**Product**

A left above-knee prosthetic leg with a microprocessor-controlled knee, complete from socket to foot.

**Who needs it**

A national health service equips active amputees through regional clinics. It buys by tender on whole-life cost, so clinics must be able to align and repair the leg with hand tools.

**Volume and cost**

- 1,500 legs a year, each socket shaped to one wearer
- Factory cost aim: 4,500 euro

**Wearer and size**

- Wearer up to 125 kg
- Complete leg: 3.2 kg
- Reference leg: knee centre 525 mm and highest brim 976 mm above the floor, foot about 26 cm long, for a shoe with a 10 to 15 mm heel
- At most 90 mm wide at the knee, to go under trousers

**Use**

- Stairs: resist 150 N m with the knee bent to 65°
- Swing: follow 400°/s
- Kneeling: bend at least 110° at any alignment
- Alignment: at least 5° each way at socket and foot
- If power or control fails, the knee must resist bending

**Power and environment**

- 40 hours between charges, at an average draw of 0.17 W
- -10 to 60 °C, outdoors, in rain but not immersed

**Must fit**

- Clinic stock: four-sided alignment pyramids 16 mm across, 34 mm shin tube, socket plates with four M6 screws on a 36 mm square
- Structural tests to ISO 10328 for a 125 kg wearer

**Maker**

A precision machining and moulding works that buys in castings. It cannot lay up carbon fibre and does not work titanium.

# The design

**Loads that size the leg**

A 125 kg wearer weighs 1,230 N. On the ball of the foot that force bends the ankle and the foot spring. On stairs the knee must hold 150 N m at 65°. At full extension I allow 80 N m against the stop. In swing the knee turns at 400°/s and should resist very little.

**A brake instead of a drive**

A powered knee giving 30 N m at 400°/s (7 rad/s) needs 210 W. Even a tenth of that as an average is 840 Wh over 40 hours, which is kilograms of cells. So the hip swings the leg, and the electronics only set a hydraulic damper. One 3.7 V, 2 Ah cell holds 7.4 Wh, and 7.4 / 0.17 = 43.5 hours.

**Where the damper pushes**

The rod pivot sits 25.5 mm behind and 7 mm above the knee axis, a crank of 26.4 mm. The lower pivot is 190 mm down the shin, so the stroke is 32 mm. A 35 mm crank would lower the pressure but needs 43 mm of stroke, while a 9 mm piston in the 48 mm chamber has only 39.

With a 24 mm bore and 8 mm rods the piston area is 402 mm². At 65° the lever is 16.4 mm, so 150 N m needs 9.15 kN, or 23 MPa. A relief valve opens at 25 MPa, which is 10.05 kN and 165 N m at 65°. Set at 28 MPa, it would let the damper hold 298 N m near full extension, and a pyramid's neck would bear 985 MPa. The damper passes dead centre at 98°, so at 80° only 96 N m remains.

**Equal oil on both sides**

With a rod on one side only, each full stroke would displace 50 mm² × 32 mm = 1.6 ml into the reservoir. The rod therefore runs through both ends, and the reservoir takes up only warmth. About 19 ml of oil shrinks by 19 × 0.0007 × 30 = 0.40 ml from 20 to -10 °C. That moves the 10 mm reservoir piston about 5 mm of its 10.

The tail rod passes through the lower pivot, so no cross shaft fits there. Two 12 mm pins in the cylinder's sides turn in lined bushes instead.

Past dead centre the knee pulls the rod. At 25 MPa its 3.9 mm thread relief would bear 840 MPa, hardly below the steel's 850 MPa yield. A second relief valve opens at 10 MPa and keeps it to 340.

**Valves that a small motor can turn**

Two galleries join the chambers, each with a rotary spool and a check valve. The check valves face opposite ways, so bending and straightening are set separately. The cost aim rules out purpose-made servo valves: catalogue gear motors turn plain 6 mm spools, and the check and relief valves are bought cartridges.

Opposed windows balance the side force. The end force at 25 MPa is 710 N, carried by a thrust ball bearing. I estimate 0.014 N m in level walking and 0.05 at relief pressure; the motor gives 0.02 rated and 0.08 peak. The full 115° at 675°/s takes 0.17 s.

**The cell inside the knee axle**

An axle that stands still in the frame can house the 18.6 mm cell, and no wire then crosses the knee. The axle is 22 mm outside and 19 inside, of hardened 16MnCr5. Half the damper force at 18 mm gives 90 N m; over 464 mm³ that is 195 MPa. The head turns on two sealed needle bearings, 22 × 28 × 16. Two polyurethane sleeves on a cross pin 24.5 mm ahead of the axis cushion full extension: 80 N m is 3.3 kN there, about 7.5 MPa.

**Castings, a print and standard joints**

The frame is a thin A356 investment casting that includes the bosses and the board's rib. Its cheeks thicken round the axle. Knee head, socket and cup adapters and foot adapter are cast in stainless 17-4PH and hardened, each in one piece with its pyramid, so no joint there can unscrew. The neck is 12.2 mm square: 150 N m gives about 500 MPa, and the 265 N m that the damper can hold near full extension gives 880. Stainless 420 would yield at 850; this steel yields at about 1,000. Four M8 set screws lock each joint, with 7° of tilt each way.

The socket frame differs for every wearer. Printed in PA12 from a scan, it needs no mould of its own. A soft LDPE inner socket, drawn over a cast of the limb, lies inside.

Cylinder and heel strut start as 7075 extrusions, because most of their outline is constant along one axis. Rods, caps, spools and the shin parts are turned. Covers are moulded in ASA.

**Shin gauges and foot springs**

The shin tube is the standard 34 mm. Below it the ankle receiver narrows to 28 mm outside and 19 inside, and carries four strain gauges. Weight on the ball acts at 111 mm: 137 N m / 1,698 mm³ = 81 MPa. A sleeve shields the gauges and touches the tube only through an O-ring, so it carries no moment past them.

Without carbon, the keel is a 4.76 mm leaf of 42CrMo4. At the strut's nose it is 55 mm wide, and 1,230 N × 116 mm / 208 mm³ = 690 MPa. It narrows toward the toe as the moment falls. A 7075 sole spring joins toe and heel, and a polyurethane block takes heel strike. A silicone shell closes round them.

**Wires and boards**

The main board lies behind the frame's front wall, under a cover with a sealed rim and a small drain. Each motor lead hangs in a loop beside the damper, which rocks by about 12°. The gauge lead runs up the tube to a coupling, then through a soft plug. Charging and programming sockets sit in the top cover under a rubber cap. A magnet on the head and a Hall sensor on the cheek read the knee angle.

**Assembly and repair**

Clamp, board and cover go into the frame first. The damper, already filled under vacuum, is lowered in, and its pivot pins are pressed in through the bosses. Then come stop pin, head, axle, battery and caps, then the rear shaft that joins rod and head, and the top cover. Foot and adapters follow. Two pinch screws release the sensor tube; one screwed cap uncovers the cell, but its lead is bedded in a grommet.

**Check against the brief**

- **Volume:** 1,500 a year suits castings and moulds, with only the socket made singly.
- **Cost:** not costed; factory and whole-life cost have to be worked out before the tender. Catalogue motors and valve cartridges, extruded blanks and the printed socket frame serve it.
- **Wearer of 125 kg and ISO 10328:** missed. At push-off from the toe's edge I estimate 965 MPa in the keel, at or beyond what tempered 42CrMo4 endures in repeated one-way bending. The standard's test forces exceed body weight, so the keel is the main risk. It must be thicker, as worked out from those forces, at a cost in mass. Near full extension the damper can hold 10.05 kN × 26.4 mm = 265 N m, which a pyramid's neck bears at 880 MPa, 12% below its yield. The foot pyramid's neck bears 470 MPa under body weight alone, so it too must be worked out from the standard's forces. The whole leg is still to be tested.
- **Mass:** missed. I estimate 3.7 kg; steel pyramids and keel and the thick nylon socket cost half a kilogram. Without titanium or carbon fibre I see no cheap cure: can the health service accept this, and the thicker keel's share?
- **Size:** met: knee at 525 mm, brim at 976, foot about 26 cm, heel about 12 mm up, 78.6 mm across the axle caps, of 90 allowed.
- **Stairs:** met by the brake at its nominal setting, 165 N m at 65°. A relief valve that opens 9% low leaves just 150, so its tolerance must be settled with its maker; how long the pyramids' necks endure 500 MPa is to be tested. Beyond about 68° it holds less than 150.
- **Swing:** to be tested. 400°/s drives up to 74 ml/s through a check valve's 2.4 mm inlet, about 16 m/s. The resistance, also with oil at -10 °C, has to be worked out; if it is too high, the cartridges and the spools' 2.5 mm windows must grow.
- **Kneeling:** not yet shown at every alignment. With centred joints the stop is at 128°; at the worst alignment I estimate 115° for the 110° asked, to be worked out on the model and tested. Beyond dead centre bending draws the rod out, so the controller opens the extension valve there. The return spring leaves a kneeling knee bent; to let it straighten, the controller opens the flexion valve as far as dead centre.
- **Alignment:** met, 7° each way for the 5° asked.
- **Repair with hand tools:** partly met. Foot and tube come off with hex keys; the damper's pins need a press, and its oil a vacuum. Clinics therefore get filled exchange dampers, a screw clamp and a puller for the pins, and exchange cells with the grommet moulded on the lead, so that it seals without silicone.
- **Clinic stock:** met for pyramids (16 mm), tube (34 mm) and socket plate (four M6 on a 36 mm square).
- **Run time and draw:** 43.5 hours by calculation at 0.17 W. The draw, and the cell when cold or aged, are to be tested. Forty hours take 6.8 of its 7.4 Wh, so a loss of just over 8% already misses: the axle needs a cell of higher capacity, or the electronics a lower draw.
- **Temperature and rain:** the oil has room from -10 to 60 °C, where its 0.53 ml of growth sinks the reservoir piston 7 mm of 17. Sealing is to be tested.
- **Failure:** partly missed. If the cell drops out, a capacitor giving 1.2 J turns the flexion valve to high damping, which takes 0.35 J. The spools have no return spring, so a broken motor lead only raises a warning. The flexion spool needs one that turns it to high damping unpowered, and the motor's gears with it; its torque and room, and the motor and draw to match, have to be worked out.
- **Socket stiffness:** 600 N on the seat moves the brim an estimated 3 to 5 mm.

The model that follows has neither the thicker keel, nor the flexion spool's return spring with its motor, nor the cell of higher capacity or the lower draw. These, and the clinics' exchange parts and tools, must be ready before I release the leg.

design.py (build123d, millimetres) builds the pieces and their assembly, and ends with product, the parts list, where each made piece names the folder of its shop programs. Its other words: bodies: what moves as one, the first standing still; joins: how the copies of a body hold; joints: a tree, each at 0 in the pose drawn; holds_by: the pair that keeps a setting, or hand, or load; lifted: off the floor for this move; stops: copies that meet at the end of a range; loops: pins that close a linkage; springs: their two ends; order: each copy with the way it comes from, and how far; show: about six seconds of the product at work; stands: false if it is held, hung or bolted down; mounted: what a wall, door or bench holds; in_place: wound, tied or threaded where it sits; carries: the load of its use; yearly: how many are made in a year; spec: the ratings, loads, sizes and flows of such a product; drives: what moves each axis; harnesses: wires and cables with their ends, holds and runs, cut to length. Part 1 of 4:

FILE: design.py
"""Left above-knee prosthesis with a microprocessor-controlled hydraulic knee. x points to the heel, y to the other leg."""
import functools
import math
from bisect import bisect
from itertools import accumulate

from build123d import *


def sin(degrees):
    return math.sin(math.radians(degrees))


def cos(degrees):
    return math.cos(math.radians(degrees))


def tan(degrees):
    return math.tan(math.radians(degrees))


# Turned outlines are lists of (radius, z); a third number reaches that point on an arc of this radius, clockwise if positive.
# Grooves are (floor radius, lower z, width).

# ---- Axes
KNEE_HEIGHT = 525
SHIN_LEAN = 7
FLEXION, FLEXION_STOP = 125, 128  # in kneeling, and where the socket lands on the frame
ALIGNMENT = 7  # tilt of a pyramid joint, each way
TWIST_PLAY = 3  # it twists only while its screws are slack; they square it as they are tightened
CRANK = (25.5, 7)  # rod pivot, behind and above the knee axis; it passes dead centre at 98 degrees, so a kneeling leg stays bent
PIVOT_DROP = 190  # lower damper pivot, down the shin from the knee axis
DAMPER_SPAN = (CRANK[0] - PIVOT_DROP * sin(SHIN_LEAN), CRANK[1] + PIVOT_DROP * cos(SHIN_LEAN))
DAMPER_LENGTH = math.hypot(*DAMPER_SPAN)
DAMPER_LEAN = math.degrees(math.atan2(*DAMPER_SPAN))
STROKE = DAMPER_LENGTH - PIVOT_DROP + math.hypot(*CRANK)

# ---- Modular prosthetic pyramid and its receiver with four M8 set screws; z = 0 at the pyramid's root
PYRAMID_TOP, PYRAMID_H, PYRAMID_FLANK, PYRAMID_CORNER_R, NECK_BLEND = 16, 10.5, 14, 10, 2.5  # the neck is 12.2 square
DOME_R, DOME_DROP, DOME_BASE_R, DOME_H = 22, 19, 18.75, 8
RECEIVER_R, RECEIVER_DEPTH, SEAT_R, RIM_R = 14, 12, 16.5, 18.3
SET_SCREW_D, SET_SCREW_L, SET_SCREW_Z = 8, 16, 6.8
SET_SCREW_TIP = PYRAMID_TOP / 2 - (PYRAMID_H - SET_SCREW_Z) * tan(PYRAMID_FLANK)
RELIEF, LEAD_IN, CAST_BLEND = 1.5, 0.3, 1.5  # width of thread reliefs; chamfer at close fits; inside corners of the cast adapters
RING_LEAD_ANGLE = 15  # where an O-ring enters its bore, to ISO 3601-2


def dome_z(r):
    return math.sqrt(DOME_R**2 - r**2) - DOME_DROP


def lifted(outline, z):
    return [(p[0], p[1] + z, *p[2:]) for p in outline]


DOME = [(DOME_BASE_R, dome_z(DOME_BASE_R)), (math.sqrt(DOME_R**2 - DOME_DROP**2), 0, -DOME_R)]
PYRAMID_CORNERS = [(PYRAMID_CORNER_R, -1), (PYRAMID_CORNER_R, PYRAMID_H - 0.5), (PYRAMID_CORNER_R - 0.5, PYRAMID_H)]
RIM_Z = dome_z(SEAT_R)
RECEIVER = [(RECEIVER_R, RECEIVER_DEPTH), (RECEIVER_R, dome_z(RECEIVER_R)), (SEAT_R, RIM_Z, DOME_R)]

# ---- Adapter stack; heights above the knee axis
HEAD_TOP = 19
KNEE_PYRAMID_Z, CUP_PYRAMID_Z, SOCKET_PYRAMID_Z = HEAD_TOP + DOME_H, 48.5, 89
CUP_RISE, DOUBLE_RISE = CUP_PYRAMID_Z - KNEE_PYRAMID_Z, SOCKET_PYRAMID_Z - CUP_PYRAMID_Z
CUP_OUTSIDE = [(RIM_R, RIM_Z), (21.8, 4), (21.8, 10), *lifted(DOME, CUP_RISE)]
CUP_RIB, CUP_RIB_BLEND, CUP_VAULT = 13, 3, (9, 14.5)  # a rib carries each screw, and the roof is vaulted
CUP_COVER_BELLY = 15
CUP_COVER_OUTSIDE = [(19.9, RIM_Z), (25.5, CUP_COVER_BELLY, -40), (25.25, 17.3)]
CUP_COVER_INSIDE = [(23.8, 17.3), (23.6, 13), (21.85, 4, 38.5), (RIM_R + 0.05, RIM_Z)]
CUP_COVER_HOLE = 8.3
DOUBLE_OUTSIDE = [(RIM_R, RIM_Z), (22.3, 0.5), (21.7, 7, -9), (17.4, 15, 22), (17.4, 24.5), (20.6, 32.5, 22), (20.6, 40.5, -11), (RIM_R, DOUBLE_RISE - RIM_Z)]
DOUBLE_INSIDE = [(SEAT_R, DOUBLE_RISE - RIM_Z), (RECEIVER_R, DOUBLE_RISE - dome_z(RECEIVER_R), DOME_R), *RECEIVER[1:]]
PLATE_R, PLATE_T, PLATE_Z, PLATE_RING_R = 33, 4, 102.5, 21
PLATE_SQUARE, PLATE_SCREW_D, PLATE_SCREW_L = 36, 6, 20  # standard four-hole socket plate, M6 on a 36 square
PLATE_BACK, PLATE_HEAD_ROOM = SOCKET_PYRAMID_Z - PLATE_Z - PLATE_T, 13.5
PLATE_OUTSIDE = [(PLATE_R - 0.5, PLATE_BACK), (PLATE_R, PLATE_BACK + 0.5), (PLATE_R, PLATE_BACK + PLATE_T), (PLATE_RING_R, PLATE_BACK + PLATE_T),
                 (PLATE_RING_R, -DOME_H - 0.5), (PLATE_RING_R - 1, dome_z(DOME_BASE_R)), *DOME]
PLATE_RECESS = [(10, -6.5), (17.5, -11.5), (17.5, PLATE_BACK + 2), (19.5, PLATE_BACK)]
FLOOR_T, FLOOR_EYE, FLOOR_SLEEVE = 10, 33, (12, 6.4)  # the screws tighten on metal sleeves through the socket's floor
ANCHOR_Z, ANCHOR_T, ANCHOR_R, ANCHOR_EYE = PLATE_Z + PLATE_T + FLOOR_T, 6.35, 34, 38

# ---- Socket; rows are (height above the knee axis, front, back, half width)
SOCKET_ROWS = [(102, -35, 35, 35), (109, -44, 39, 41), (121, -57, 43, 48), (140, -70, 46, 55), (164, -77, 51, 61), (206, -82, 61, 67),
               (243, -85, 68, 71), (300, -89, 77, 76), (328, -92, 83, 78), (357, -94, 89, 80), (400, -97, 94, 82), (460, -99, 97, 84)]
SOCKET_FULL, SOCKET_PLAY, LINER_WALL, LINER_THINNING = 2.1, 0.5, 1.8, 0.1  # the sheet draws thinner at the brim
# Height, and the frame's wall at front and back, on the inner and on the outer side. It is sized for nylon, with a stiff ring at the brim
SOCKET_WALLS = [(102, 6, 6, 6), (130, 4.5, 7, 4.5), (175, 8, 11.5, 8), (230, 8.5, 8.5, 7), (300, 5, 7, 4.5), (350, 6.5, 7, 5), (400, 7, 7, 6), (460, 3, 3, 3)]
LINER_FLOOR = ANCHOR_Z + ANCHOR_T + 0.1
LINER_CUP = [(0, 11), (5, 6), (12, 2), (27, 0)]  # height above that floor, and how far the round end draws in
# Rolled brim: bearing, half spread, rise outward, from and to height above the frame's brim
LINER_FLARE = [(180, 55, 15, 1, 20), (0, 40, 15, 1, 20), *[(at, 40, 11, 1, 20) for at in (42, 82, 122)]]
# Trim lines: (bearing from the back toward the other leg, height)
FRAME_BRIM = [(0, 353), (45, 346), (90, 342), (135, 346), (180, 353), (202, 356), (215, 364), (228, 378), (240, 395), (246, 416), (251, 433), (259, 440),
              (268, 442), (278, 438), (285, 427), (289, 409), (295, 393), (307, 377), (324, 362), (344, 353)]
LINER_BRIM = [(0, 369), (45, 362), (90, 358), (135, 366), (160, 379), (180, 396), (206, 419), (219, 433), (237, 445), (252, 450), (265, 451), (281, 447),
              (302, 436), (315, 419), (328, 394), (343, 375)]
WINDOWS = [[(-120, 285), (-78, 300), (-60, 303), (-43, 295), (-33, 274), (-30, 238), (-31, 201), (-37, 181), (-50, 171), (-66, 166), (-120, 160)],
           [(120, 275), (75, 298), (60, 303), (42, 297), (30, 281), (24, 246), (22, 214), (26, 188), (35, 174), (47, 165), (120, 150)]]
WINDOW_Y, WINDOW_SLANT = -65, 7  # from the outer wall on the windows draw apart, so the inner strut under the seat is wider
BUILD_TILT = 11  # the frame leans so in the powder bed
VALVE_AT, VALVE_DIP, VALVE_STEM, VALVE_FLANGE, VALVE_SEAT, VALVE_NUT = (-12, 50, 147), 14, 20, 28, 5, 3
VALVE_L = VALVE_SEAT + LINER_WALL + VALVE_NUT

# ---- Knee head
BARREL_R, HEAD_HALF, HUB_HALF, HUB_D, HEAD_BACK = 16.3, 19, 21, 30.8, 18.5
NOSE_X, NOSE_CORNER, HEAD_FILLET = -27, 8.8, 6.8
DOME_FOOT = (DOME_BASE_R, -DOME_H - 1)
HEAD_WINDOW, WINDOW_CORNER = [(-24.5, 16.7), (-6.3, 16.7), (-15.5, 7.5), (-24.5, 7.5)], 1.5  # lightens the nose, behind the frame's cheeks
LUG_R, LUG_HALF, LUG_SLOPE, LUG_CHAMFER, FORK_W, FORK_X = 9.5, 12.5, 23, 0.6, 12.8, 16
BEARING_BORE, BEARING_OD, BEARING_L, BEARING_SEAL, NEEDLE_D, NEEDLES = 22, 28, 16, 2, 2, 29  # HK2216.2RS, with a lip seal in each end
BEARING_SEAT = BEARING_OD - 0.02  # N6, as drawn cups need in steel
REAR_SHAFT_D, REAR_SHAFT_BORE = 10, 6
REAR_SHAFT_R, REAR_SHAFT_SEAT = REAR_SHAFT_D / 2 - 0.015, REAR_SHAFT_D + 0.01
SHAFT_HEAD_R, SHAFT_HEAD_T = 5.5, 1
REAR_SHAFT = [(SHAFT_HEAD_R, -LUG_HALF), (SHAFT_HEAD_R, SHAFT_HEAD_T - LUG_HALF), (REAR_SHAFT_R, SHAFT_HEAD_T - LUG_HALF), (REAR_SHAFT_R, LUG_HALF - 0.4), (REAR_SHAFT_R - 0.3, LUG_HALF)]
SHAFT_SCREW_D, SHAFT_SCREW_L, SHAFT_SCREW_Y, SHAFT_SCREW_DIP = 3, 4, 9.7, 32  # a set screw under the far lug stands in the shaft's groove
SHAFT_GROOVE = (REAR_SHAFT_D / 2 - 0.5, SHAFT_SCREW_Y - 1.6, 3.15)
LUG_FLAT = SHAFT_GROOVE[0] + SHAFT_SCREW_L  # the lugs are flat round that screw, where they face the board cover in the deepest bend
MAGNET_OD, MAGNET_ID, MAGNET_T = 36, 31, HUB_HALF - HEAD_HALF
WASHER_OD, WASHER_ID, WASHER_T, END_PLAY = 30.5, 22.3, 1.5, 0.1

# ---- Knee axle, extension stop and battery
PAD_Y, CAP_SEAT = 35.3, 2  # the cheeks' machined faces, and the caps' seat beyond them
AXLE_HALF = PAD_Y + CAP_SEAT  # the caps tighten on the axle's ends, so they cannot draw the cheeks in
AXLE_BORE, AXLE_TAP, AXLE_MOUTH, AXLE_R = 19, 7.9, 20.2, BEARING_BORE / 2 - 0.005  # an O-ring in each mouth seals the cap
AXLE_OUTSIDE = [(AXLE_R - 0.3, -AXLE_HALF), (AXLE_R, 0.8 - AXLE_HALF), (AXLE_R, AXLE_HALF - 0.8), (AXLE_R - 0.3, AXLE_HALF)]
MOUTH_DEPTH, MOUTH_LEAD = 2.5, 0.25  # its lead-in opens wider than the free ring, which seals behind it
MOUTH = [(AXLE_MOUTH / 2, AXLE_HALF - MOUTH_DEPTH), (AXLE_MOUTH / 2, AXLE_HALF - MOUTH_LEAD / tan(RING_LEAD_ANGLE)), (AXLE_MOUTH / 2 + MOUTH_LEAD, AXLE_HALF)]
LEAD_WINDOW, LEAD_Y, LEAD_ANGLE = (7, 3.8), 24.6, 45  # way out for the battery's plug, forward and down
GROMMET_X, GROMMET_HEAD, GROMMET_SQUEEZE, GROMMET_HOLE = (7.5, 11.8), (9, 5.4), 0.5, 2  # its ends count from the knee axis
FLANGE_R, FLANGE_T, TAB_R, TAB_TAPER, TAB_BLEND, FLANGE_EDGE = 15, 3.5, 6.5, 8, 10, 0.6
SPIGOT_D, SPIGOT_PLAY, SPIGOT_L, FLANGE_BORE = 25, 0.015, PAD_Y - HUB_HALF - WASHER_T - END_PLAY, 22.02
CAP_R, CAP_FLOOR, CAP_T, CAP_THREAD, CAP_PITCH, CAP_L, CAP_PINS, CAP_PIN_D = 13.3, CAP_SEAT - 0.05, 2, 20, 1, 7, 22.6, 2
CAP_OUTSIDE = [(CAP_THREAD / 2 - 0.7, -CAP_L), (CAP_THREAD / 2, 0.7 - CAP_L), (CAP_THREAD / 2, 0), (CAP_R, 0), (CAP_R, CAP_T - 0.5), (CAP_R - 0.5, CAP_T)]
CAP_RELIEF = (CAP_THREAD / 2 - 0.7, -MOUTH_DEPTH, RELIEF)  # it is also the O-ring's groove
STOP_X, STOP_PIN_D, STOP_PIN_BORE, STOP_SEAT_DEPTH = -24.5, 10, 7, 1.8
STOP_PIN_HALF = PAD_Y + STOP_SEAT_DEPTH - 0.3
STOP_PIN = [(STOP_PIN_D / 2 - 0.4, -STOP_PIN_HALF), (STOP_PIN_D / 2, 0.6 - STOP_PIN_HALF), (STOP_PIN_D / 2, STOP_PIN_HALF - 0.6), (STOP_PIN_D / 2 - 0.4, STOP_PIN_HALF)]
STOP_PAD_D, STOP_PAD_BORE, STOP_PAD_L = 15, 9.7, 18
CRADLE_FRONT, CRADLE_BACK, CRADLE_LIP = 45, 80, (-30.4, 4)  # the nose wraps the pads by these angles: 7.5 MPa at 80 N m
CELL_PAD_D, CELL_PAD_T, CELL_PAD_FITTED = 17.5, 1.5, 1  # the pads keep the cell off the caps and from rattling
CELL_D, CELL_L, PACK_HALF, PACK_END_D = 18.6, 50, AXLE_HALF - CAP_L - CELL_PAD_FITTED, 13  # 18500 cell with its protection circuit

# ---- Knee frame; rows are (z along the shin, front, back, half width, fullness)
FRAME_BOTTOM, FRAME_TOP = -229, 14
FRAME_ROWS = [(FRAME_BOTTOM, -25, 25, 25, 2), (-204, -26.5, 31, 26.2, 2.3), (-168, -28.5, 39, 27.6, 2.6), (-141, -30, 44, 28.4, 2.8), (-104, -32, 49, 29, 2.8),
              (-88, -33.5, 49.5, 29, 2.8), (-66, -37, 50, 29.2, 2.8), (-42, -42, 50, 29.8, 2.8), (-22, -46.5, 50, 30.2, 2.8), (-3, -48, 50, 30.3, 2.8),
              (10, -47, 50, 30.2, 2.8), (24, -45, 50, 29.8, 2.8)]
CHEEK_Y = 26.5  # the cheeks' inner faces
CALF_FULL = [(FRAME_BOTTOM, 0), (-180, 0.5), (-112, 0.7), (26, 0.7)]  # the back is so much fuller, and clears the damper by 1 mm
FRAME_ROOM = [(-204, -24.4, 28.9, 23.8, 2.3), (-168, -26.5, 37, 25.2, 2.6), (-141, -28, 42, 26, 2.8), (-104, -30, 47, CHEEK_Y, 2.8),
              (-88, -31.5, 47.3, CHEEK_Y, 2.8), (-66, -34.9, 47.5, CHEEK_Y, 2.8), (-42, -39.8, 47.5, CHEEK_Y, 2.8), (-22, -42.5, 47.5, CHEEK_Y, 2.8),
              (-3, -43.5, 47.5, CHEEK_Y, 2.8), (26, -44.8, 47.5, CHEEK_Y, 2.8)]
CHEEK_R, CHEEK_END = 20, -30  # radius round the knee axis, and the angle at which it runs into the back edge
CHEEK_SWELL, SWELL_X, SWELL_SPAN, SWELL_STRETCH = 4.5, 6, (14, 42), 1.6  # the cheeks swell to 8.3 round the axle, and ease out down their back edges
FRAME_BACK_EDGE = [(11.5, -22), (8.5, -37), (9.5, -51), (16, -63), (27, -77), (39, -94), (47, -101), (60, -104)]
PIVOT_BOSS_D, PIVOT_BOSS_Y, PIVOT_SEAT_Y, PIVOT_THREAD, PIVOT_PITCH, PIVOT_HEAD_R, PIVOT_KEY, PIVOT_KEY_DEPTH = 25, 15.7, 25.5, 18, 1, 10, 8, 3.5
PIVOT_SEAT_D = 2 * PIVOT_HEAD_R + 0.5
PIVOT_PAD = [(PIVOT_BOSS_Y, -206), (PIVOT_BOSS_Y, -201), (21.5, -193), (CHEEK_Y, -165), (CHEEK_Y, -206)]  # (y, z) of the thick wall that takes the damper's thrust
BOARD_X, BOARD_TOP, BOARD_W, BOARD_L, BOARD_T, BOARD_CORNER = -32.5, -10.3, 35.5, 41.7, 1.2, 3
BOARD_SCREWS, SPACER_L, RIB_W, SMALL_SCREW_D = (-14, -48.2), 2, 6, 2
PLUG_Y, PLUG_W = 14.8, 4.3  # the sockets stand upright in two rows, and face the open back on both sides of the rod
BOARD_PLUGS = {"J2": (5, -1, -19.5), "J3": (4, -1, -28.5), "J5": (8, -1, -38.7), "BT1": (3, 1, -23), "J7": (2, 1, -29.6), "J6": (6, 1, -37.7), "J4": (4, 1, -46.7)}  # pins, side, z
LID_X, LID_WALL, LID_GAP, LID_FLOOR, LID_WELL, LID_DRAIN = -26.2, 1.1, 0.4, 1.5, 4.4, 3
# A socket that is aligned forward lands later, at up to 141 degrees; the cover's face steps back there, as (x, z), from the lugs and from the spring cap
LID_RELIEFS = [[(LID_X, -25.5), (-26.8, -24), (-26.8, 0)], [(LID_X, -44.5), (-31, -56)]]
SMALL_TAP, SMALL_DRILL, RIB_TAP, RIB_DRILL = 4.8, 5.6, 4, 4.6  # depths of the M2 holes

# ---- Top cover and sockets
COVER_STEPS = [(0, 0), (2, 0.3), (3.8, 1.1), (5, 2.3), (5.5, 3.6)]  # height above the frame's rim, and how far the edge draws in
COVER_FRONT, COVER_HALF, COVER_END, COVER_WALL, COVER_GAP = -47.5, 30.1, -15, 1.8, 1.5
COVER_H = COVER_STEPS[-1][0]
WELL_X, WELL_W, WELL_L, WELL_WALL, WELL_FLOOR, COVER_SCREW_X, COVER_PEG = -36.3, 12.4, 27, 1.3, 1.8, -39.5, (-29, 22.2)
PORT_Y, PORT_D, PORT_L, PORT_FLANGE = 7.3, 6, 9, 7.5
PORT_CAP_T, PORT_CAP_LAP, PORT_CAP_SKIRT = 1, 0.8, 2.4
PORT_TAB, PORT_TAB_L, PORT_TAB_TURN = 6, 11, 235  # the tab overhangs the cover's shoulder
STRAP_W, STRAP_KNEE, STRAP_PEG, STRAP_PEG_D, STRAP_BARB = 3, (-31, 17.5), (-22.5, 22), 2, 0.4  # the open cap hangs on its strap

# ---- Damper
BODY_R, BODY_BACK, BODY_CORNER, BODY_TOP, NECK_R = 15, 29.5, 4, 128, 14.9
BLOCK_BOTTOM, BLOCK_TOP, TRUNNION_R = 14, 91, 10.5
BORE_D, CHAMBER_BOTTOM, CHAMBER_TOP, UPPER_SEAT_D, LOWER_SEAT_D = 24, 32, 80, 25, 23
UPPER_SEAT_Z, ENTRY_D, ENTRY_Z = 76, 26, 86.5  # the bore widens in steps, so that no seal touches a port, groove or thread on its way in
GLAND_FLANGE, GLAND_L, GLAND_BOSS_R, GLAND_ROOM, TAIL_ROOM = 8, 15.5, 6.8, 14.5, 9
RING_DEPTH, RING_WIDTH = 1.6, 2.65  # groove of a 2 mm O-ring
BACK_UP_T, SCARF_ANGLE, SCARF_GAP = 1, 30, 0.05  # its PTFE back-up ring
UPPER_GROOVE, LOWER_GROOVE = (UPPER_SEAT_D / 2 - RING_DEPTH, 1.2, RING_WIDTH + BACK_UP_T), (LOWER_SEAT_D / 2 - RING_DEPTH, 2, RING_WIDTH)
BACK_UP_Z = UPPER_GROOVE[1] + RING_WIDTH  # on the O-ring's dry side, where it shuts the gap of the slip fit
UPPER_END_CAP, LOWER_END_CAP = (UPPER_GROOVE, UPPER_SEAT_D - 0.04, ENTRY_D - 0.1), (LOWER_GROOVE, LOWER_SEAT_D + 0.04, 0)  # a slip fit with a collar, and a press fit
CIRCLIP_Z, CIRCLIP_GROOVE, CIRCLIP_SLOT, CIRCLIP_T = CHAMBER_TOP + GLAND_FLANGE, 27.2, 1.3, 1.2  # DIN 472 26 x 1.2
ROD_D, ROD_THREAD, ROD_PITCH, ROD_STUD, EYE_STUD = 7.96, 5, 0.8, 8, 7.5  # 8 f7 over its 0.01 of chrome
ROD_SEAL_OD, ROD_SEAL_H, ROD_SEAL_FLOOR = 14, 4, 6.3
RETAINER_SEAT, RETAINER_D, RETAINER_BORE, RETAINER_T = 15, 15.05, 9.5, 1.5
BUSH_ID, BUSH_OD, GUIDE_BUSH_L, EYE_BUSH_L = 8, 10, 8, 12
BUSH_WALL, BUSH_LEAD, BUSH_JOINT = (BUSH_OD - BUSH_ID) / 2, 0.6, 0.18
GLAND_INSIDE = [(BUSH_OD / 2 + 0.3, GLAND_L), (BUSH_OD / 2, GLAND_L - 0.6), (BUSH_OD / 2, GLAND_L - GUIDE_BUSH_L - 0.3), (4.1, GLAND_L - GUIDE_BUSH_L - 0.3),
                (4.1, ROD_SEAL_FLOOR), (ROD_SEAL_OD / 2, ROD_SEAL_FLOOR), (ROD_SEAL_OD / 2, RETAINER_T), (RETAINER_SEAT / 2, RETAINER_T),
                (RETAINER_SEAT / 2, 0.2), (RETAINER_SEAT / 2 + 0.2, 0)]
PISTON_Z, PISTON_L, PISTON_R = 67.5, 9, BORE_D / 2 - 0.15  # the rods guide it, and only its glide ring touches the bore
PISTON_OUTSIDE = [(PISTON_R - 0.5, 0), (PISTON_R, 0.5), (PISTON_R, PISTON_L - 0.5), (PISTON_R - 0.5, PISTON_L)]
PISTON_GROOVE, GLIDE_T, GLIDE_W = (BORE_D / 2 - 2.45, 2.5, 2.2), 0.95, 2  # ISO 7425-1 groove for a PTFE ring on a 1.8 O-ring
RELIEF_VALVE_X, RELIEF_VALVE_HOLE = 6.4, 2
STANCE_RELIEF, KNEELING_RELIEF = (4, 7.5), (3, 6)  # diameter and length; one passes upward, the other downward, and neither fits the other's seat
PISTON_HOLE = ROD_THREAD + 0.03
EYE_R, EYE_W, EYE_SHANK, EYE_NECK, EYE_BLEND, EYE_BORE = 8.5, 12, 14, 10, 4, REAR_SHAFT_D + 2 * BUSH_WALL
ROD_TOP = DAMPER_LENGTH - EYE_SHANK
ROD_OUTSIDE = [(1.9, PISTON_Z - ROD_STUD), (ROD_THREAD / 2, PISTON_Z - ROD_STUD + 0.6), (ROD_THREAD / 2, PISTON_Z + PISTON_L), (ROD_D / 2, PISTON_Z + PISTON_L),
               (ROD_D / 2, ROD_TOP - 1), (ROD_D / 2 - 0.35, ROD_TOP), (ROD_THREAD / 2, ROD_TOP), (ROD_THREAD / 2, ROD_TOP + EYE_STUD - 0.6), (1.9, ROD_TOP + EYE_STUD)]
ROD_RELIEF = (1.95, ROD_TOP, RELIEF)
TAIL_END, TAIL_TAP, TAIL_DRILL = 15, 9.5, 12
TAIL_OUTSIDE = [(ROD_D / 2 - 0.55, TAIL_END), (ROD_D / 2, TAIL_END + 1.5), (ROD_D / 2, PISTON_Z - 0.2), (ROD_D / 2 - 0.2, PISTON_Z)]
SPRING_SHIM = (25, 18, 0.5)
SPRING_Z, SPRING_L, SPRING_OD, SPRING_WIRE = CIRCLIP_Z + CIRCLIP_T + SPRING_SHIM[2], 48, 23, 1.7  # 37 N with the knee straight, 88 N at dead centre
SPRING_SEAT_D, SPRING_SEAT_T, SPRING_SEAT_HOLE = 22.8, 1.52, 8.2
CLIP_GROOVE = (3.5, SPRING_Z + SPRING_L + SPRING_SEAT_T, 0.95)  # DIN 6799 7
TOP_THREAD, TOP_PITCH, TOP_THREAD_L, TOP_FLATS, TOP_FLATS_Z = 27, 1, 7, 15, 15.2
SPRING_CAP_OUTSIDE = [(TOP_THREAD / 2 - 0.7, -TOP_THREAD_L), (TOP_THREAD / 2, 0.7 - TOP_THREAD_L), (TOP_THREAD / 2, 0), (14.4, 0), (14.4, 12), (12, TOP_FLATS_Z), (8.5, TOP_FLATS_Z), (8.5, 19.2), (7.7, 20)]
SPRING_CAP_INSIDE = [(4.2, 20), (4.2, 13.7), (11, 13.7), (11.8, 12.9), (11.8, 1.5 - TOP_THREAD_L), (12.4, -TOP_THREAD_L)]
SPRING_CAP_RELIEF = (TOP_THREAD / 2 - 0.7, -RELIEF, RELIEF)
WIPER_GROOVE = (5.3, 16, 2)
GALLERY_X, GALLERY_Y = 21, 9  # flexion valve at -y, extension valve at +y
SPOOL_D, SPOOL_BORE_END, SPOOL_ROOM_D, SPOOL_ROOM_Z, CHECK_D, CHECK_Z, CHECK_L, GALLERY_D, GALLERY_END = 6, 72, 10.2, 84.2, 5.5, 62, 7.3, 5, 32.5
SPOOL_LEAD, SPOOL_LEAD_ANGLE = 0.4, 30  # leads the spool's O-ring in; no cutter for a slimmer cone reaches down beside the neck
OIL_PORTS, OIL_D, OIL_PORT_L, PLUG_D, PLUG_L = (CHAMBER_BOTTOM + 1.8, CHAMBER_TOP - 1.8), 3.3, 24.5, 4, 4
THRUST_ID, THRUST_OD, THRUST_H, THRUST_RACE, THRUST_BALLS = 5, 10, 4, 1.2, 8  # F5-10M, between spool and motor plate; it takes 710 N at the relief valve's setting
SPOOL_R, COLLAR_R, COLLAR_Z, SPOOL_TOP = SPOOL_D / 2 - 0.008, 3.9, 84.5, BLOCK_TOP - THRUST_H
SPOOL_OUTSIDE = [(2.7, 74), (SPOOL_R, 74.5), (SPOOL_R, COLLAR_Z), (COLLAR_R, COLLAR_Z), (COLLAR_R, SPOOL_TOP - 0.2), (COLLAR_R - 0.2, SPOOL_TOP)]
SPOOL_GROOVE, SPOOL_HOLLOW_D, SPOOL_HOLLOW, SPOOL_PORT, SPOOL_PORT_Z, SPOOL_SLOT_Z = (2.2, 80.9, 1.5), 3, 78.8, 2.5, 77.5, 84.4
SPOOL_NECK = (2, 79.2, 1.1)  # it joins the port to its blind twin opposite, so the oil presses on the spool from both sides alike
METER_W, METER_FLOOR_R, METER_END = 0.4, 1.9, 75  # a slit trails each window, and runs out so many degrees behind it
METER_SWEEP, METER_SAW = 70, 8
VALVE_TURN = 115  # windows meter the swing up to 58, slits the stance from 72 to 96, shut from 108; the encoder takes its zero from the stop pin
SPOOL_PIN_D, SPOOL_PIN_SEAT, SPOOL_PIN_L, SPOOL_PIN_HOLE, SPOOL_PIN_GAP = 2, 1.99, 10, 10.6, 0.2
BITE = 0.045  # valve cartridges and plugs are expanded so far into the wall of their holes
RESERVOIR_D, RESERVOIR_TOP, RESERVOIR_NECK, RESERVOIR_NECK_TOP, RESERVOIR_THREAD, RESERVOIR_PITCH = 10, 64, 8, 73, 12, 1
FLOAT_Z, FLOAT_L, VENT_PLUG_L, VENT_KEY, FLOAT_SPRING_OD, FLOAT_SPRING_WIRE = 48, 6, 6, 4, 9, 0.75
FLOAT_GROOVE = (RESERVOIR_D / 2 - 1.28, 2, 2)
FLOAT_SPRING_L = FLOAT_Z - BLOCK_BOTTOM - VENT_PLUG_L
FLOAT_RISE, FLOAT_DROP = RESERVOIR_TOP - FLOAT_Z - FLOAT_L, 17  # from 20 C it rises 5.2 at -10 C, and sinks 7 at 60 C and 11.3 at 85 C
SPILL_D, SPILL_L, SPILL_Z = 1, 5, 35  # at 111 C its O-ring passes this hole, so the oil is never shut in
PROBE_D, PROBE_L, PROBE_WELL, PROBE_AT = 2, 5, 4, (12.5, 70)  # a thermistor beside the flexion valve, where the heat is made
STEM_THREAD, STEM_TAP, STEM_DRILL = 3, 6, 8  # a screw through the vent plug holds the piston here while the damper is filled and closed
FLOAT_R, STEM_R, STEM_END = RESERVOIR_D / 2 - 0.04, 3.3, FLOAT_DROP - FLOAT_SPRING_L  # the stem guides the spring and lands on the vent plug
FLOAT_OUTSIDE = [(STEM_R - 0.3, STEM_END), (STEM_R, STEM_END + 0.3), (STEM_R, 0), (4.5, 0), (FLOAT_R, 0.5), (FLOAT_R, FLOAT_L - 0.8), (4.5, FLOAT_L)]
VENT_HEAD_R, VENT_HEAD_T, VENT_SEAT_D = 7, 1.5, 14.5
VENT_RELIEF = (RESERVOIR_THREAD / 2 - 0.7, 0, RELIEF)
VENT_PLUG = [(VENT_HEAD_R, -VENT_HEAD_T), (VENT_HEAD_R, 0), (RESERVOIR_THREAD / 2, 0), (RESERVOIR_THREAD / 2, VENT_PLUG_L - 0.7), (RESERVOIR_THREAD / 2 - 0.7, VENT_PLUG_L)]
FILL_D, FILL_L, FILL_DRILL, FILL_DEPTH, FILL_TAP, FILL_Y, FILL_Z = 4, 6, 3.3, 12, 10.5, 5.1, 71.5
JET_BORE, JET_R, JET_L, JET_Z = 0.5, RESERVOIR_NECK / 2 + 0.015, 4, RESERVOIR_TOP + 0.5  # through it the reservoir follows the oil's warmth, and not the pulse of a stride
JET_OUTSIDE = [(JET_R - 0.15, 0), (JET_R, 0.4), (JET_R, JET_L - 0.4), (JET_R - 0.15, JET_L)]
# Lead-ins for the O-rings, as (x, z, bore, width)
RING_LEADS = [(0, z, bore, 0.3) for z, bore in ((ENTRY_Z, UPPER_SEAT_D), (UPPER_SEAT_Z, BORE_D), (CHAMBER_BOTTOM, LOWER_SEAT_D))]
FLOAT_LEAD = (GALLERY_X, BLOCK_BOTTOM + VENT_PLUG_L + 4, RESERVOIR_D, 0.3)
MOTOR_PLATE_T, MOTOR_PLATE_FRONT, MOTOR_PLATE_HALF, MOTOR_PLATE_SCREWS, MOTOR_PLATE_SCREW_D = 3.04, 12, 14.5, (18.7, 25), 3
MOTOR_PLATE_TAP, MOTOR_PLATE_DRILL = 6, 7.5
MOTOR_W, MOTOR_H, MOTOR_GEARS, MOTOR_CAN, MOTOR_BACK, MOTOR_APART, MOTOR_BOSS = 12, 10, 9, 18, 32, 9, 4  # N20 gear motor
MOTOR_SHAFT, MOTOR_FLAT, MOTOR_SHAFT_L, MOTOR_SCREW_D, MOTOR_SCREW_SINK, MOTOR_SCREW_ROOM = 3, 2.5, 9.3, 1.6, 1.7, 3.5  # counterbores to DIN 974-1
MOTOR_Z, SPOOL_SLOT_W = BLOCK_TOP + MOTOR_PLATE_T, MOTOR_FLAT + 0.02  # one degree of play; each setting is reached from the open side
HOOD_PROFILE = [(31, 81), (31, 110), (26.8, 128)]  # the servo cover's back
HOOD_FRONT, HOOD_WALL, HOOD_CORNER, HOOD_SCREW = 9, 1.2, 4, (12.5, 85)
HOOD_HALF, HOOD_DRAFT = BODY_R + 0.05 + HOOD_WALL, 0.6
HOOD_SLOT_R, SHUT_OFF = SMALL_SCREW_D / 2 + 0.15, 5  # the screws' slots open forward by the angle at which the mould's halves shut on each other
# The tail rod passes through the lower pivot, so the cylinder carries two plain trunnions, which turn in bushes in the frame's own wall.
# At 10.05 kN a pin bends with 160 MPa, its seat bears 270 at the mouth, the bush 71 and the frame's boss 62
PIVOT_D, PIVOT_BUSH_L, PIVOT_WASHER = 12, 6, (13.8, 8, 1)
PIN_R, PIN_SEAT_D, PIN_FLOOR, PIN_L, PIN_THREAD, PIN_VENT = PIVOT_D / 2 - 0.015, PIVOT_D - 0.06, 5, 16.5, 6, 8  # the thread takes a puller
PIVOT_PIN = [(PIN_R - 0.3, 0), (PIN_R, 0.8), (PIN_R, PIN_L - 0.5), (PIN_R - 0.3, PIN_L)]
PIVOT_CAP_END, PIVOT_POCKET_R = PIVOT_BOSS_Y - PIVOT_SEAT_Y, PIVOT_D / 2 + BUSH_WALL
PIVOT_POCKET = [(PIVOT_POCKET_R, PIVOT_CAP_END + PIVOT_BUSH_L + PIVOT_WASHER[2]), (PIVOT_POCKET_R, PIVOT_CAP_END + 0.5), (PIVOT_POCKET_R + 0.2, PIVOT_CAP_END)]
PIVOT_CAP = [(PIVOT_THREAD / 2 - 0.7, PIVOT_CAP_END), (PIVOT_THREAD / 2, PIVOT_CAP_END + 0.7), (PIVOT_THREAD / 2, 0), (PIVOT_HEAD_R, 0), (PIVOT_HEAD_R, 1.2), (7, 3, -5)]
PIVOT_RELIEF = (PIVOT_THREAD / 2 - 0.7, -RELIEF, RELIEF)

# ---- Tube clamp and sensor tube; z along the shin
TUBE_D, TUBE_BORE, TUBE_TOP, TUBE_BOTTOM = 34, 30, -238, -359  # standard 34 mm prosthetic tube
CLAMP_SPIGOT_D, CLAMP_TOP, CLAMP_BOTTOM, CLAMP_R, BOND = 42, -205, -285, 22.7, 0.05
CLAMP_OUTSIDE = [(19.7, CLAMP_BOTTOM), (CLAMP_R, CLAMP_BOTTOM + 3, -3), (CLAMP_R, -246), (25, FRAME_BOTTOM - 1), (25, FRAME_BOTTOM),
                 (CLAMP_SPIGOT_D / 2 - BOND, FRAME_BOTTOM), (CLAMP_SPIGOT_D / 2 - BOND, CLAMP_TOP - 1), (20.3, CLAMP_TOP)]
TUBE_PLUG_D, TUBE_PLUG_H, TUBE_PLUG_WALL, TUBE_PLUG_NECK, TUBE_PLUG_HOLE = 31, 5, 1.5, 5, 1.5  # it shuts the tube against rain
DRAIN_D, DRAIN_L, DRAIN_Z = 3, 11, TUBE_TOP + TUBE_PLUG_H + 1.5  # in front, where the water gathers
CLAMP_INSIDE = [(19.7, CLAMP_TOP), (19.4, CLAMP_TOP - 1), (18.6, -229), (TUBE_PLUG_D / 2, TUBE_TOP + TUBE_PLUG_H), (TUBE_PLUG_D / 2, TUBE_TOP), (TUBE_D / 2, TUBE_TOP),
                (TUBE_D / 2, CLAMP_BOTTOM + 1), (TUBE_D / 2 + 0.6, CLAMP_BOTTOM)]
EAR_X, EAR_HALF, EAR_Z, EAR_BLEND, EAR_CORNER = 30, 10, (-278, -248), 7, 2
PINCH_X, PINCH_Z, PINCH_D, PINCH_L, PINCH_SEAT, PINCH_ROOM = 23.7, (-270.5, -255.5), 5, 16, -6, 9
SLIT_W, SLIT_SAW, SLIT_ROOT, SLIT_END = 1.6, 50, 14, -250
CLAMP_RINGS = [(23.8, -235.5, 0.6), (23.4, -238.5, 0.6)]
TUBE_OUTSIDE = [(TUBE_D / 2 - 0.4, TUBE_BOTTOM), (TUBE_D / 2 - 0.015, TUBE_BOTTOM + 0.8), (TUBE_D / 2 - 0.015, TUBE_TOP - 1), (TUBE_D / 2 - 0.5, TUBE_TOP)]
FOOT_PYRAMID_Z = -412
TUBE_SEAT = TUBE_BOTTOM - FOOT_PYRAMID_Z  # the ankle receiver's heights count from the foot pyramid
ANKLE_SHOULDER, ANKLE_TOP, ANKLE_BORE, ANKLE_FLOOR, SLEEVE_SEAT_R, WAIST_R, WAIST = 28, TUBE_SEAT + 40, 19, 24, 18, 14, (31, 51)
ANKLE_ROOM, WEEP_D = 20, 3  # a weep hole through the floor lets dew out
BELT_RECESS, SPIGOT_RECESS = (19, 12.5, 6), (12.5, TUBE_SEAT + 11, 22)  # they lighten it where it bears least
ANKLE_OUTSIDE = [(RIM_R, RIM_Z), (23.5, 11, -28), (23.5, 24.5), (20, ANKLE_SHOULDER, -3.5), (SLEEVE_SEAT_R - BOND, ANKLE_SHOULDER), (SLEEVE_SEAT_R - BOND, WAIST[0] + 1),
                 (16.9, WAIST[0] + 3), (16.9, TUBE_SEAT), (TUBE_BORE / 2 - 0.1, TUBE_SEAT), (TUBE_BORE / 2 - 0.1, ANKLE_TOP - 1), (14.4, ANKLE_TOP)]
WAIST_BLEND = 4  # the measuring section bears 81 MPa under the wearer, 125 in these fillets
GAUGE_SPREAD, GAUGE_Z, GAUGE_SIZE, GAUGE_HOLE, GAUGE_HOLE_Z = 9, 38, (0.3, 3.6, 6), 4.5, 45
COAT_T, COAT_SPREAD, COAT_L, POCKET_DRAIN = 1, 22, 8, 2.5  # silicone covers each pair of gauges, and their pocket drains at its floor into the bore
SLEEVE_TOP, SLEEVE_LIP_R = TUBE_SEAT + 3.5, TUBE_D / 2 + 0.4
SLEEVE_GROOVE = (TUBE_D / 2 + 1.2, TUBE_SEAT + 0.5, 2)  # only an O-ring touches the tube, so no moment passes the gauges by
SLEEVE_OUTSIDE = [(19.5, ANKLE_SHOULDER), (19.5, SLEEVE_TOP - 1.5), (18, SLEEVE_TOP, -1.5)]
SLEEVE_INSIDE = [(SLEEVE_LIP_R, SLEEVE_TOP), (SLEEVE_LIP_R, TUBE_SEAT - 0.5), (SLEEVE_SEAT_R, TUBE_SEAT - 1.5), (SLEEVE_SEAT_R, ANKLE_SHOULDER + 0.4), (SLEEVE_SEAT_R + 0.4, ANKLE_SHOULDER)]
ANKLE_RING, SLEEVE_RING = (23, 20, 1.1), (19.2, SLEEVE_TOP - 6, 0.8)  # the lines that set off their collars
GAUGE_BOARD_D, GAUGE_BOARD_SCREWS, GAUGE_PLUG_X, GAUGE_PADS = 29, 24, -10.5, [(x, y) for x in (-6, 6) for y in (-3.4, 3.4)]
CLIP_BASE, CLIP_BORE, CLIP_ON_CYLINDER = (8, 5, 0.8), 2, (4, 84)
CLIPS_ON_FRAME = [(240, -90), (120, -90), (180, -176), (180, -85)]  # bearing from the back, z
HALL_SIZE, HALL_Z, HALL_RIB = (5, 2.4, 5), -MAGNET_OD / 2 - 1, (9, 1.3)  # beside the magnet's rim it reads sine and cosine of the knee angle, wherever the poles lie
HALL_SEAT = Pos(0, HALL_SIZE[1] / 2 + 0.15 - CHEEK_Y, HALL_Z)
VIBRATOR_D, VIBRATOR_T, VIBRATOR_Z = 10, 3, -38

# ---- Foot. Rows fan out from the toes to the ankle: (instep x, z, sole or heel x, z, outer y, inner y, share of the height below the widest line, fullness of the sole)
SHELL_TOP = 102
FOOT_ROWS = [(-108, 22, -108, 8, 2, 34, 0.5, 2.6), (-94, 29.5, -94, 3, -22, 40, 0.45, 3), (-78, 35, -77, 0.5, -39, 43, 0.4, 3.4), (-57, 43, -52, 0, -44, 44, 0.33, 3.4),
             (-40, 54, -20, 3, -43, 41, 0.27, 3.4), (-27, 64, 17, 9, -40, 37, 0.24, 3.1), (-17, 72, 55, 12, -37, 35, 0.23, 2.7), (-10, 78, 92, 12, -35, 33.5, 0.27, 2.4),
             (-4, 82, 121, 13.5, -34, 33, 0.33, 2.4), (1, 86, 135, 28, -33, 32.5, 0.4, 2.4), (5, 91, 134, 50, -32, 32, 0.45, 2.4),
             (8, 96, 127, 76, -31.5, 31.5, 0.48, 2.4), (10, SHELL_TOP, 119, SHELL_TOP, -31, 31, 0.5, 2.4)]
INSTEP_FULL, SHELL_WALL, SHELL_COLLAR = 2.5, 2, 3.2
ANKLE_BONES = [((75, -32, 69), 17, -5), ((64, 32, 76), 17, 4)]  # centre, spread, rise
TOES = [(-127, 26, 14, 4, 28), (-128, 7.5, 9.5, 4.5, 22.5), (-121, -6.5, 9, 3.5, 20.5), (-110, -19.5, 8.5, 2.5, 19), (-96, -31, 8.5, 2, 18)]  # tip x, y, half width, bottom, top
TOE_L = 46
SHELL_CAP_T, SHELL_CAP_LIP, OPENING_X, OPENING = 2, 3, 55.5, (69, 49)  # at toe-off the cap sinks past adapter and keel, which end within its opening
# Foot springs: start of the underside, thickness, width at the heel or root, inside bend radius, and (straight, bend) from the toe backward
SOLE_START, SOLE_T, SOLE_W, SOLE_BEND_R, SOLE_RUN = (-86, 4.5), 4.76, 40, 50, [(49, 12), (50, -12), (87, 0)]
KEEL_START, KEEL_T, KEEL_W, KEEL_BEND_R, KEEL_RUN = (-79, SOLE_START[1] + SOLE_T), 4.76, 55, 35, [(32, 48), (65, SHIN_LEAN - 48), (30, 0)]
# The keel's width follows the moment at push-off from the toe plate's edge, as (straight, distance along it, width)
KEEL_WIDTHS = [(0, 0, 18), (0, 21, 24), (0, 34, 24), (1, 0, 27), (1, KEEL_RUN[1][0], 44), (2, 0, KEEL_W), (2, 8, KEEL_W), (2, KEEL_RUN[2][0], 32)]
TOE_PLATE_W, TOE_SPLIT = 56, (6, 6)
SOLE_WIDTHS = [(0, 44), (12, TOE_PLATE_W), (34, TOE_PLATE_W), (60, 43), (125, 30), (150, 30), (172, SOLE_W)]  # along it from the toe
BALL_X, TOE_BOLT_PITCH, TOE_BOLT_D, TOE_BOLT_L = -65, 14, 5, 20
FOOT_CONE, FOOT_CONE_Z, FOOT_RIM, FOOT_OFFSET = (25, 21), -12.5, 1.5, 5.5  # half axes of the flange's rim
FOOT_HOLLOW, FOOT_ROOF_R, FOOT_ROOF_Z = (22, 18.5), 14, -7
POST_X, POST_W, POST_CORNER, POST_POCKET_X, POST_POCKET = (-5.5, 21.5), 30, 5, 3.5, (10, 24)
FOOT_BOLTS, FOOT_BOLT_D, FOOT_BOLT_L, FOOT_TAP, FOOT_DRILL = [(14.5, -7.5), (14.5, 7.5)], 8, 20, 10.2, 12.2  # side by side, where the keel is no longer bent
# The heel strut is bolted between adapter and keel; its sizes count back from the shin's axis and down from the adapter
STRUT_W, STRUT_H, STRUT_FLANGE, STRUT_SHOULDER, STRUT_WEB, STRUT_BLEND = 32, 56, 7, (26.5, 32), 3.5, 3
STRUT_SEAT_T, STRUT_LIP, STRUT_NOSE, STRUT_NOSE_R, STRUT_NOSE_TURN = 3, (1.5, 3), -3, 15, 12  # the keel bends round the nose
CUSHION_X, CUSHION_W, CUSHION_CORNER, CUSHION_PEG_D, CUSHION_PEGS = 38, 30, 12, 6, 19
TOE_POCKET_X, HEEL_POCKET_X, POCKET_LIP, POCKET_LIP_T = -68, 92, 4, 4  # the shell closes round both ends of the sole spring, with a lip above

KNEE = Pos(0, 0, KNEE_HEIGHT)
SHIN = KNEE * Rot(0, -SHIN_LEAN, 0)
DAMPER = Pos((SHIN * Pos(0, 0, -PIVOT_DROP)).position) * Rot(0, DAMPER_LEAN, 0)
ANKLE = SHIN * Pos(0, 0, FOOT_PYRAMID_Z)
COVER = KNEE * Pos(0, 0, FRAME_TOP)
SUCTION_PORT = Pos(VALVE_AT) * Rot(-90 - VALVE_DIP, 0, 0)
OVER = Rot(180, 0, 0)
SIDES = (-1, 1)
UP = (Align.CENTER, Align.CENTER, Align.MIN)
DOWN = (Align.CENTER, Align.CENTER, Align.MAX)


# ---- Sketches and surfaces that several pieces use

def outline(points, plane=Plane.XZ):
    """A closed sketch of lines and arcs."""
    with BuildSketch(plane) as sketch:
        with BuildLine():
            for a, b in zip(points, [*points[1:], points[0][:2]]):
                RadiusArc(a[:2], b[:2], b[2]) if len(b) > 2 else Line(a[:2], b)
        make_face()
    return sketch.sketch


def to_axis(points, bore=0):
    """An outside outline closed to the axis, or to a plain bore."""
    return outline([(bore / 2, points[0][1]), *points, (bore / 2, points[-1][1])])


def groove(floor, z, width, mouth):
    return outline([(floor, z), (mouth, z), (mouth, z + width), (floor, z + width)])

def blind(d, depth, thread=0, thread_depth=0, at=Location()):
    """A drilled hole with its point, down from z = 0, tapped if a thread is given."""
    mouth = [(thread / 2, 0), (thread / 2, -thread_depth), (d / 2, -thread_depth)] if thread else [(d / 2, 0)]
    with BuildPart() as hole:
        revolve(outline([(0, 0), *mouth, (d / 2, -depth), (0, -depth - d / 2 / tan(59))]), Axis.Z)
    return at * hole.part


def sideways(side):
    """Turns a piece's z toward that side of the leg."""
    return Rot(-90 * side, 0, 0)


def set_screw_places():
    """The outer ends of a receiver's four screws, each square to its flank: back, inner, front, outer."""
    return [Rot(0, 0, 90 * k) * Pos(SET_SCREW_TIP, 0, SET_SCREW_Z) * Rot(0, 90 + PYRAMID_FLANK, 0) * Pos(0, 0, SET_SCREW_L) for k in range(4)]


def pyramid(z=0):
    """Four undercut flanks, which run into the top of the dome in a rounded neck."""
    blend = NECK_BLEND * (1 + sin(PYRAMID_FLANK))
    top, half = PYRAMID_TOP / 2, PYRAMID_TOP / 2 - (PYRAMID_H - blend) * tan(PYRAMID_FLANK)
    foot = half + NECK_BLEND * cos(PYRAMID_FLANK)
    side = [(foot, -1), (foot, 0), (half, blend, NECK_BLEND), (top, PYRAMID_H), (-top, PYRAMID_H), (-half, blend), (-foot, 0, NECK_BLEND), (-foot, -1)]
    with BuildPart() as shape:
        revolve(to_axis(PYRAMID_CORNERS), Axis.Z)
        for plane in (Plane.XZ, Plane.YZ):
            extrude(outline(side, plane), PYRAMID_TOP, both=True, mode=Mode.INTERSECT)
    return Pos(0, 0, z) * shape.part


def between(rows, at):
    """The row whose first number is at, on curves through the given rows that never overshoot."""
    rates = [[(v - u) / (b[0] - a[0]) for u, v in zip(a, b)] for a, b in zip(rows, rows[1:])]
    slopes = [rates[0], *([2 * p * q / (p + q) if p * q > 0 else 0 for p, q in zip(a, b)] for a, b in zip(rates, rates[1:])), rates[-1]]
    k = min(max(bisect([r[0] for r in rows], at) - 1, 0), len(rows) - 2)
    h = rows[k + 1][0] - rows[k][0]
    t = (at - rows[k][0]) / h
    return [(1 + 2 * t) * (1 - t) ** 2 * a + t * (1 - t) ** 2 * h * p + t * t * (3 - 2 * t) * b + t * t * (t - 1) * h * q
            for a, b, p, q in zip(rows[k], rows[k + 1], slopes[k], slopes[k + 1])]


def steps(start, end, count):
    return [start + (end - start) * k / (count - 1) for k in range(count)]


def ease(t):
    t = min(max(t, 0), 1)
    return t * t * (3 - 2 * t)


def oval(front, back, half, full, widest=None, count=32, back_full=None):
    """Points (u, v) round an oval; fullness 2 is an ellipse, 3 is fuller."""
    widest, points = (front + back) / 2 if widest is None else widest, []
    for turn in steps(0, 360, count + 1)[:-1]:
        reach, n = (back - widest, back_full or full) if cos(turn) > 0 else (widest - front, full)
        r = (abs(cos(turn)) ** n + abs(sin(turn)) ** n) ** (-1 / n)
        points.append((widest + reach * r * cos(turn), half * r * sin(turn)))
    return points


def hoop(points):
    return Wire([Edge.make_spline([Vector(p) for p in points], periodic=True, parameters=list(range(len(points) + 1)))])


def skin(hoops):
    return Solid.make_loft([hoop(points) for points in hoops])


def brim_height(line, bearing):
    return between([(at + turn, z) for turn in (-360, 0, 360) for at, z in line], bearing)[1]


def socket_hoop(z, inside=False, liner=False):
    """The section at z of the frame's outside, of its inside, or of the inner socket's outside."""
    row, above, walls = between(SOCKET_ROWS, z), between(SOCKET_ROWS, z + 1), between(SOCKET_WALLS, z)
    front, back, inner, outer = (row[k] + way * (inside * wall + liner * SOCKET_PLAY) * math.hypot(1, above[k] - row[k])
                                 for k, way, wall in ((1, 1, walls[1]), (2, -1, walls[1]), (3, -1, walls[2]), (3, -1, walls[3])))
    cup = between(LINER_CUP, z - LINER_FLOOR)[1] if liner and z < LINER_FLOOR + LINER_CUP[-1][0] else 0
    points = []
    for x, y in oval(front + cup, back - cup, (inner + outer) / 2 - cup, SOCKET_FULL):
        y += (inner - outer) / 2
        bearing = math.degrees(math.atan2(y, x))
        free = z - brim_height(FRAME_BRIM, bearing)
        out = liner * sum(rise * ease(1 - abs((bearing - at + 180) % 360 - 180) / spread) * ease((free - low) / (high - low)) for at, spread, rise, low, high in LINER_FLARE)
        points.append(Vector(x + out * cos(bearing), y + out * sin(bearing), z))
    return points


def above_brim(line):
    """All that lies above a trim line round the socket."""
    rims = [hoop([(r * cos(a), r * sin(a), brim_height(line, a)) for a in steps(90, 450, 73)[:-1]]).edge() for r in (45, 135)]
    return Solid.extrude(Face.make_surface_from_curves(*rims), (0, 0, 150))


def frame_skin(rows, swell=0):
    sections, (near, far) = [between(rows, z) for z in steps(rows[0][0], rows[-1][0], 20)], SWELL_SPAN
    return skin([[(x, y + swell * (y / half) ** 3 * ease((far - math.hypot(x - SWELL_X, z / SWELL_STRETCH)) / (far - near)), z)
                  for x, y in oval(front, back, half, full, 0, back_full=full + between(CALF_FULL, z)[1])] for z, front, back, half, full in sections])


def foot_hoop(row):
    top, sole = Vector(row[0], 0, row[1]), Vector(row[2], 0, row[3])
    outer, inner, share, full = row[4:]
    high, points = (top - sole).length, []
    for u, v in oval(0, high, (inner - outer) / 2, INSTEP_FULL, (1 - share) * high, 64, full):
        p = top + (sole - top) * (u / high) + Vector(0, (outer + inner) / 2 + v, 0)
        points.append(p + Vector(0, sum(rise * math.exp(-((p - Vector(at)).length / spread) ** 2) for at, spread, rise in ANKLE_BONES), 0))
    return points


def foot_skin(inset=0, first=0):
    """The foot without its toes, or with inset the room inside it, which ends flat behind the toes and above the ankle."""
    run = [0, *accumulate(math.dist(a[2:4], b[2:4]) ** 0.5 for a, b in zip(FOOT_ROWS, FOOT_ROWS[1:]))]
    rows, hoops = [(s, *row) for s, row in zip(run, FOOT_ROWS)], []
    for s in steps(run[1] * first, run[-1], 56):
        points, ahead = (foot_hoop(between(rows, at)[1:]) for at in (s, s - 0.05))
        inward = [(p - ahead[k]).cross(points[(k + 1) % len(points)] - points[k - 1]).normalized() for k, p in enumerate(points)]
        hoops.append([p + way * inset for p, way in zip(points, inward)])
    if inset:
        hoops[0], hoops[-1] = [Vector(hoops[0][0].X, p.Y, p.Z) for p in hoops[0]], [Vector(p.X, p.Y, SHELL_TOP + 0.5) for p in hoops[-1]]
    wall = Face.make_surface_from_array_of_points([[*points, points[0]] for points in hoops], tol=0.3)
    ends = [Face(Wire([rim])) for rim in wall.edges() if rim.is_closed]
    return Solid(Shell([wall, *ends])).fix()


def toe(tip, y, half, low, high):
    rows = [(0, 0.25, 0), (1, 0.5, 0), (3.5, 0.78, 0), (8, 0.96, 0), (14, 1, 0.5), (22, 0.97, 2), (30, 0.98, 3), (38, 0.9, 3), (TOE_L, 0.7, 2)]  # from the tip, size, lift
    middle, deep = (low + high) / 2, (high - low) / 2
    return skin([[(tip + s, y + v, middle + lift - u) for u, v in oval(-deep * size, deep * size, half * size, 2.4, count=16)] for s, size, lift in rows])


def leaf(start, thick, radius, run):
    """A bent leaf: its side view, and the place where each straight begins."""
    place, under, over, places = Pos(start[0], 0, start[1]), [], [], []

    def corner(*radii):
        for side, z, r in zip((under, over), (0, thick), radii or (None, None)):
            p = (place * Pos(0, 0, z)).position
            side.append((p.X, p.Z, r))

    corner()
    for straight, bend in run:
        places.append(place)
        place = place * Pos(straight, 0, 0)
        corner()
        if bend:
            centre = radius + thick if bend > 0 else -radius
            place = place * Pos(0, 0, centre) * Rot(0, -bend, 0) * Pos(0, 0, -centre)
            corner(-centre, centre - thick)
    back = [(*p[:2], q[2]) for p, q in zip(over[::-1], [(0, 0, None), *over[::-1]])]
    return [p if p[2] else p[:2] for p in under + back], places


SOLE_SIDE, SOLE_FLATS = leaf(SOLE_START, SOLE_T, SOLE_BEND_R, SOLE_RUN)
KEEL_SIDE, KEEL_FLATS = leaf(KEEL_START, KEEL_T, KEEL_BEND_R, KEEL_RUN)
SHIN_ON_KEEL = (KEEL_FLATS[-1].inverse() * ANKLE).position  # the foot pyramid, seen from the keel spring's last straight
FOOT_SEAT = KEEL_T + STRUT_FLANGE - SHIN_ON_KEEL.Z
SOLE_L, HEEL_Z = max(p[0] for p in SOLE_SIDE) - SOLE_START[0], SOLE_FLATS[-1].position.Z
KEEL_STARTS = [0, *accumulate(straight + math.radians(abs(bend)) * (KEEL_BEND_R + KEEL_T / 2) for straight, bend in KEEL_RUN)]
TOE_HOLES = [Pos(BALL_X + side * TOE_BOLT_PITCH / 2, 0, SOLE_START[1]) for side in SIDES]


# ---- Socket

def socket_levels(start, end):
    return [start + (end - start) * t**1.5 for t in steps(0, 1, 26)]


def with_valve_flat(shape, inset):
    return shape.split(Plane(SUCTION_PORT).offset(-VALVE_SEAT - inset), Keep.BOTTOM)


def liner_skin(inset, top):
    """The inner socket's outside, or with its wall as inset the cast of the limb."""
    hoops = []
    for z in (*[LINER_FLOOR + inset + up for up in (0, 3, 6, 10, 16, 24)], *range(158, 331, 14), *range(335, 387, 4), *range(390, 449, 7), top):
        points, above = socket_hoop(z, True, True), socket_hoop(z + 0.1, True, True)
        inward = [(above[k] - p).cross(points[(k + 1) % len(points)] - points[k - 1]).normalized() for k, p in enumerate(points)]
        depth = max(inset, LINER_THINNING * ease((z - 300) / 30))
        hoops.append([p + Vector(n.X, n.Y) * (depth / (1 - n.Z**2)) for p, n in zip(points, inward)])
    return with_valve_flat(skin(hoops), inset)


def make_socket_frame():
    with BuildPart() as frame:
        add(skin([socket_hoop(z) for z in socket_levels(SOCKET_ROWS[0][0], 456)]))
        add(with_valve_flat(skin([socket_hoop(z, True) for z in socket_levels(ANCHOR_Z, 458)]), -0.2), mode=Mode.SUBTRACT)
        add(above_brim(FRAME_BRIM), mode=Mode.SUBTRACT)
        for side, edge in zip(SIDES, WINDOWS):
            with BuildSketch(Plane.XZ.offset(-WINDOW_Y)):
                with BuildLine():
                    Spline(*edge)
                    Line(edge[-1], edge[0])
                make_face()
            extrude(amount=170, dir=(side * sin(WINDOW_SLANT), cos(WINDOW_SLANT), 0), both=True, mode=Mode.SUBTRACT)
        with Locations((0, 0, PLATE_Z + PLATE_T)):
            Cylinder(PLATE_R + 0.3, 10, align=DOWN, mode=Mode.SUBTRACT)
            with GridLocations(PLATE_SQUARE, PLATE_SQUARE, 2, 2):
                Cylinder(FLOOR_SLEEVE[0] / 2 + 0.2, FLOOR_T, align=UP, mode=Mode.SUBTRACT)
            Cylinder(FLOOR_EYE / 2, FLOOR_T, align=UP, mode=Mode.SUBTRACT)
        with Locations(SUCTION_PORT):
            Cylinder(VALVE_FLANGE / 2 + 0.3, 20, align=UP, mode=Mode.SUBTRACT)
            Cylinder(VALVE_STEM / 2 + 0.3, 20, mode=Mode.SUBTRACT)
        add(frame.part, rotation=(BUILD_TILT, 0, 0), mode=Mode.REPLACE)
    return frame.part
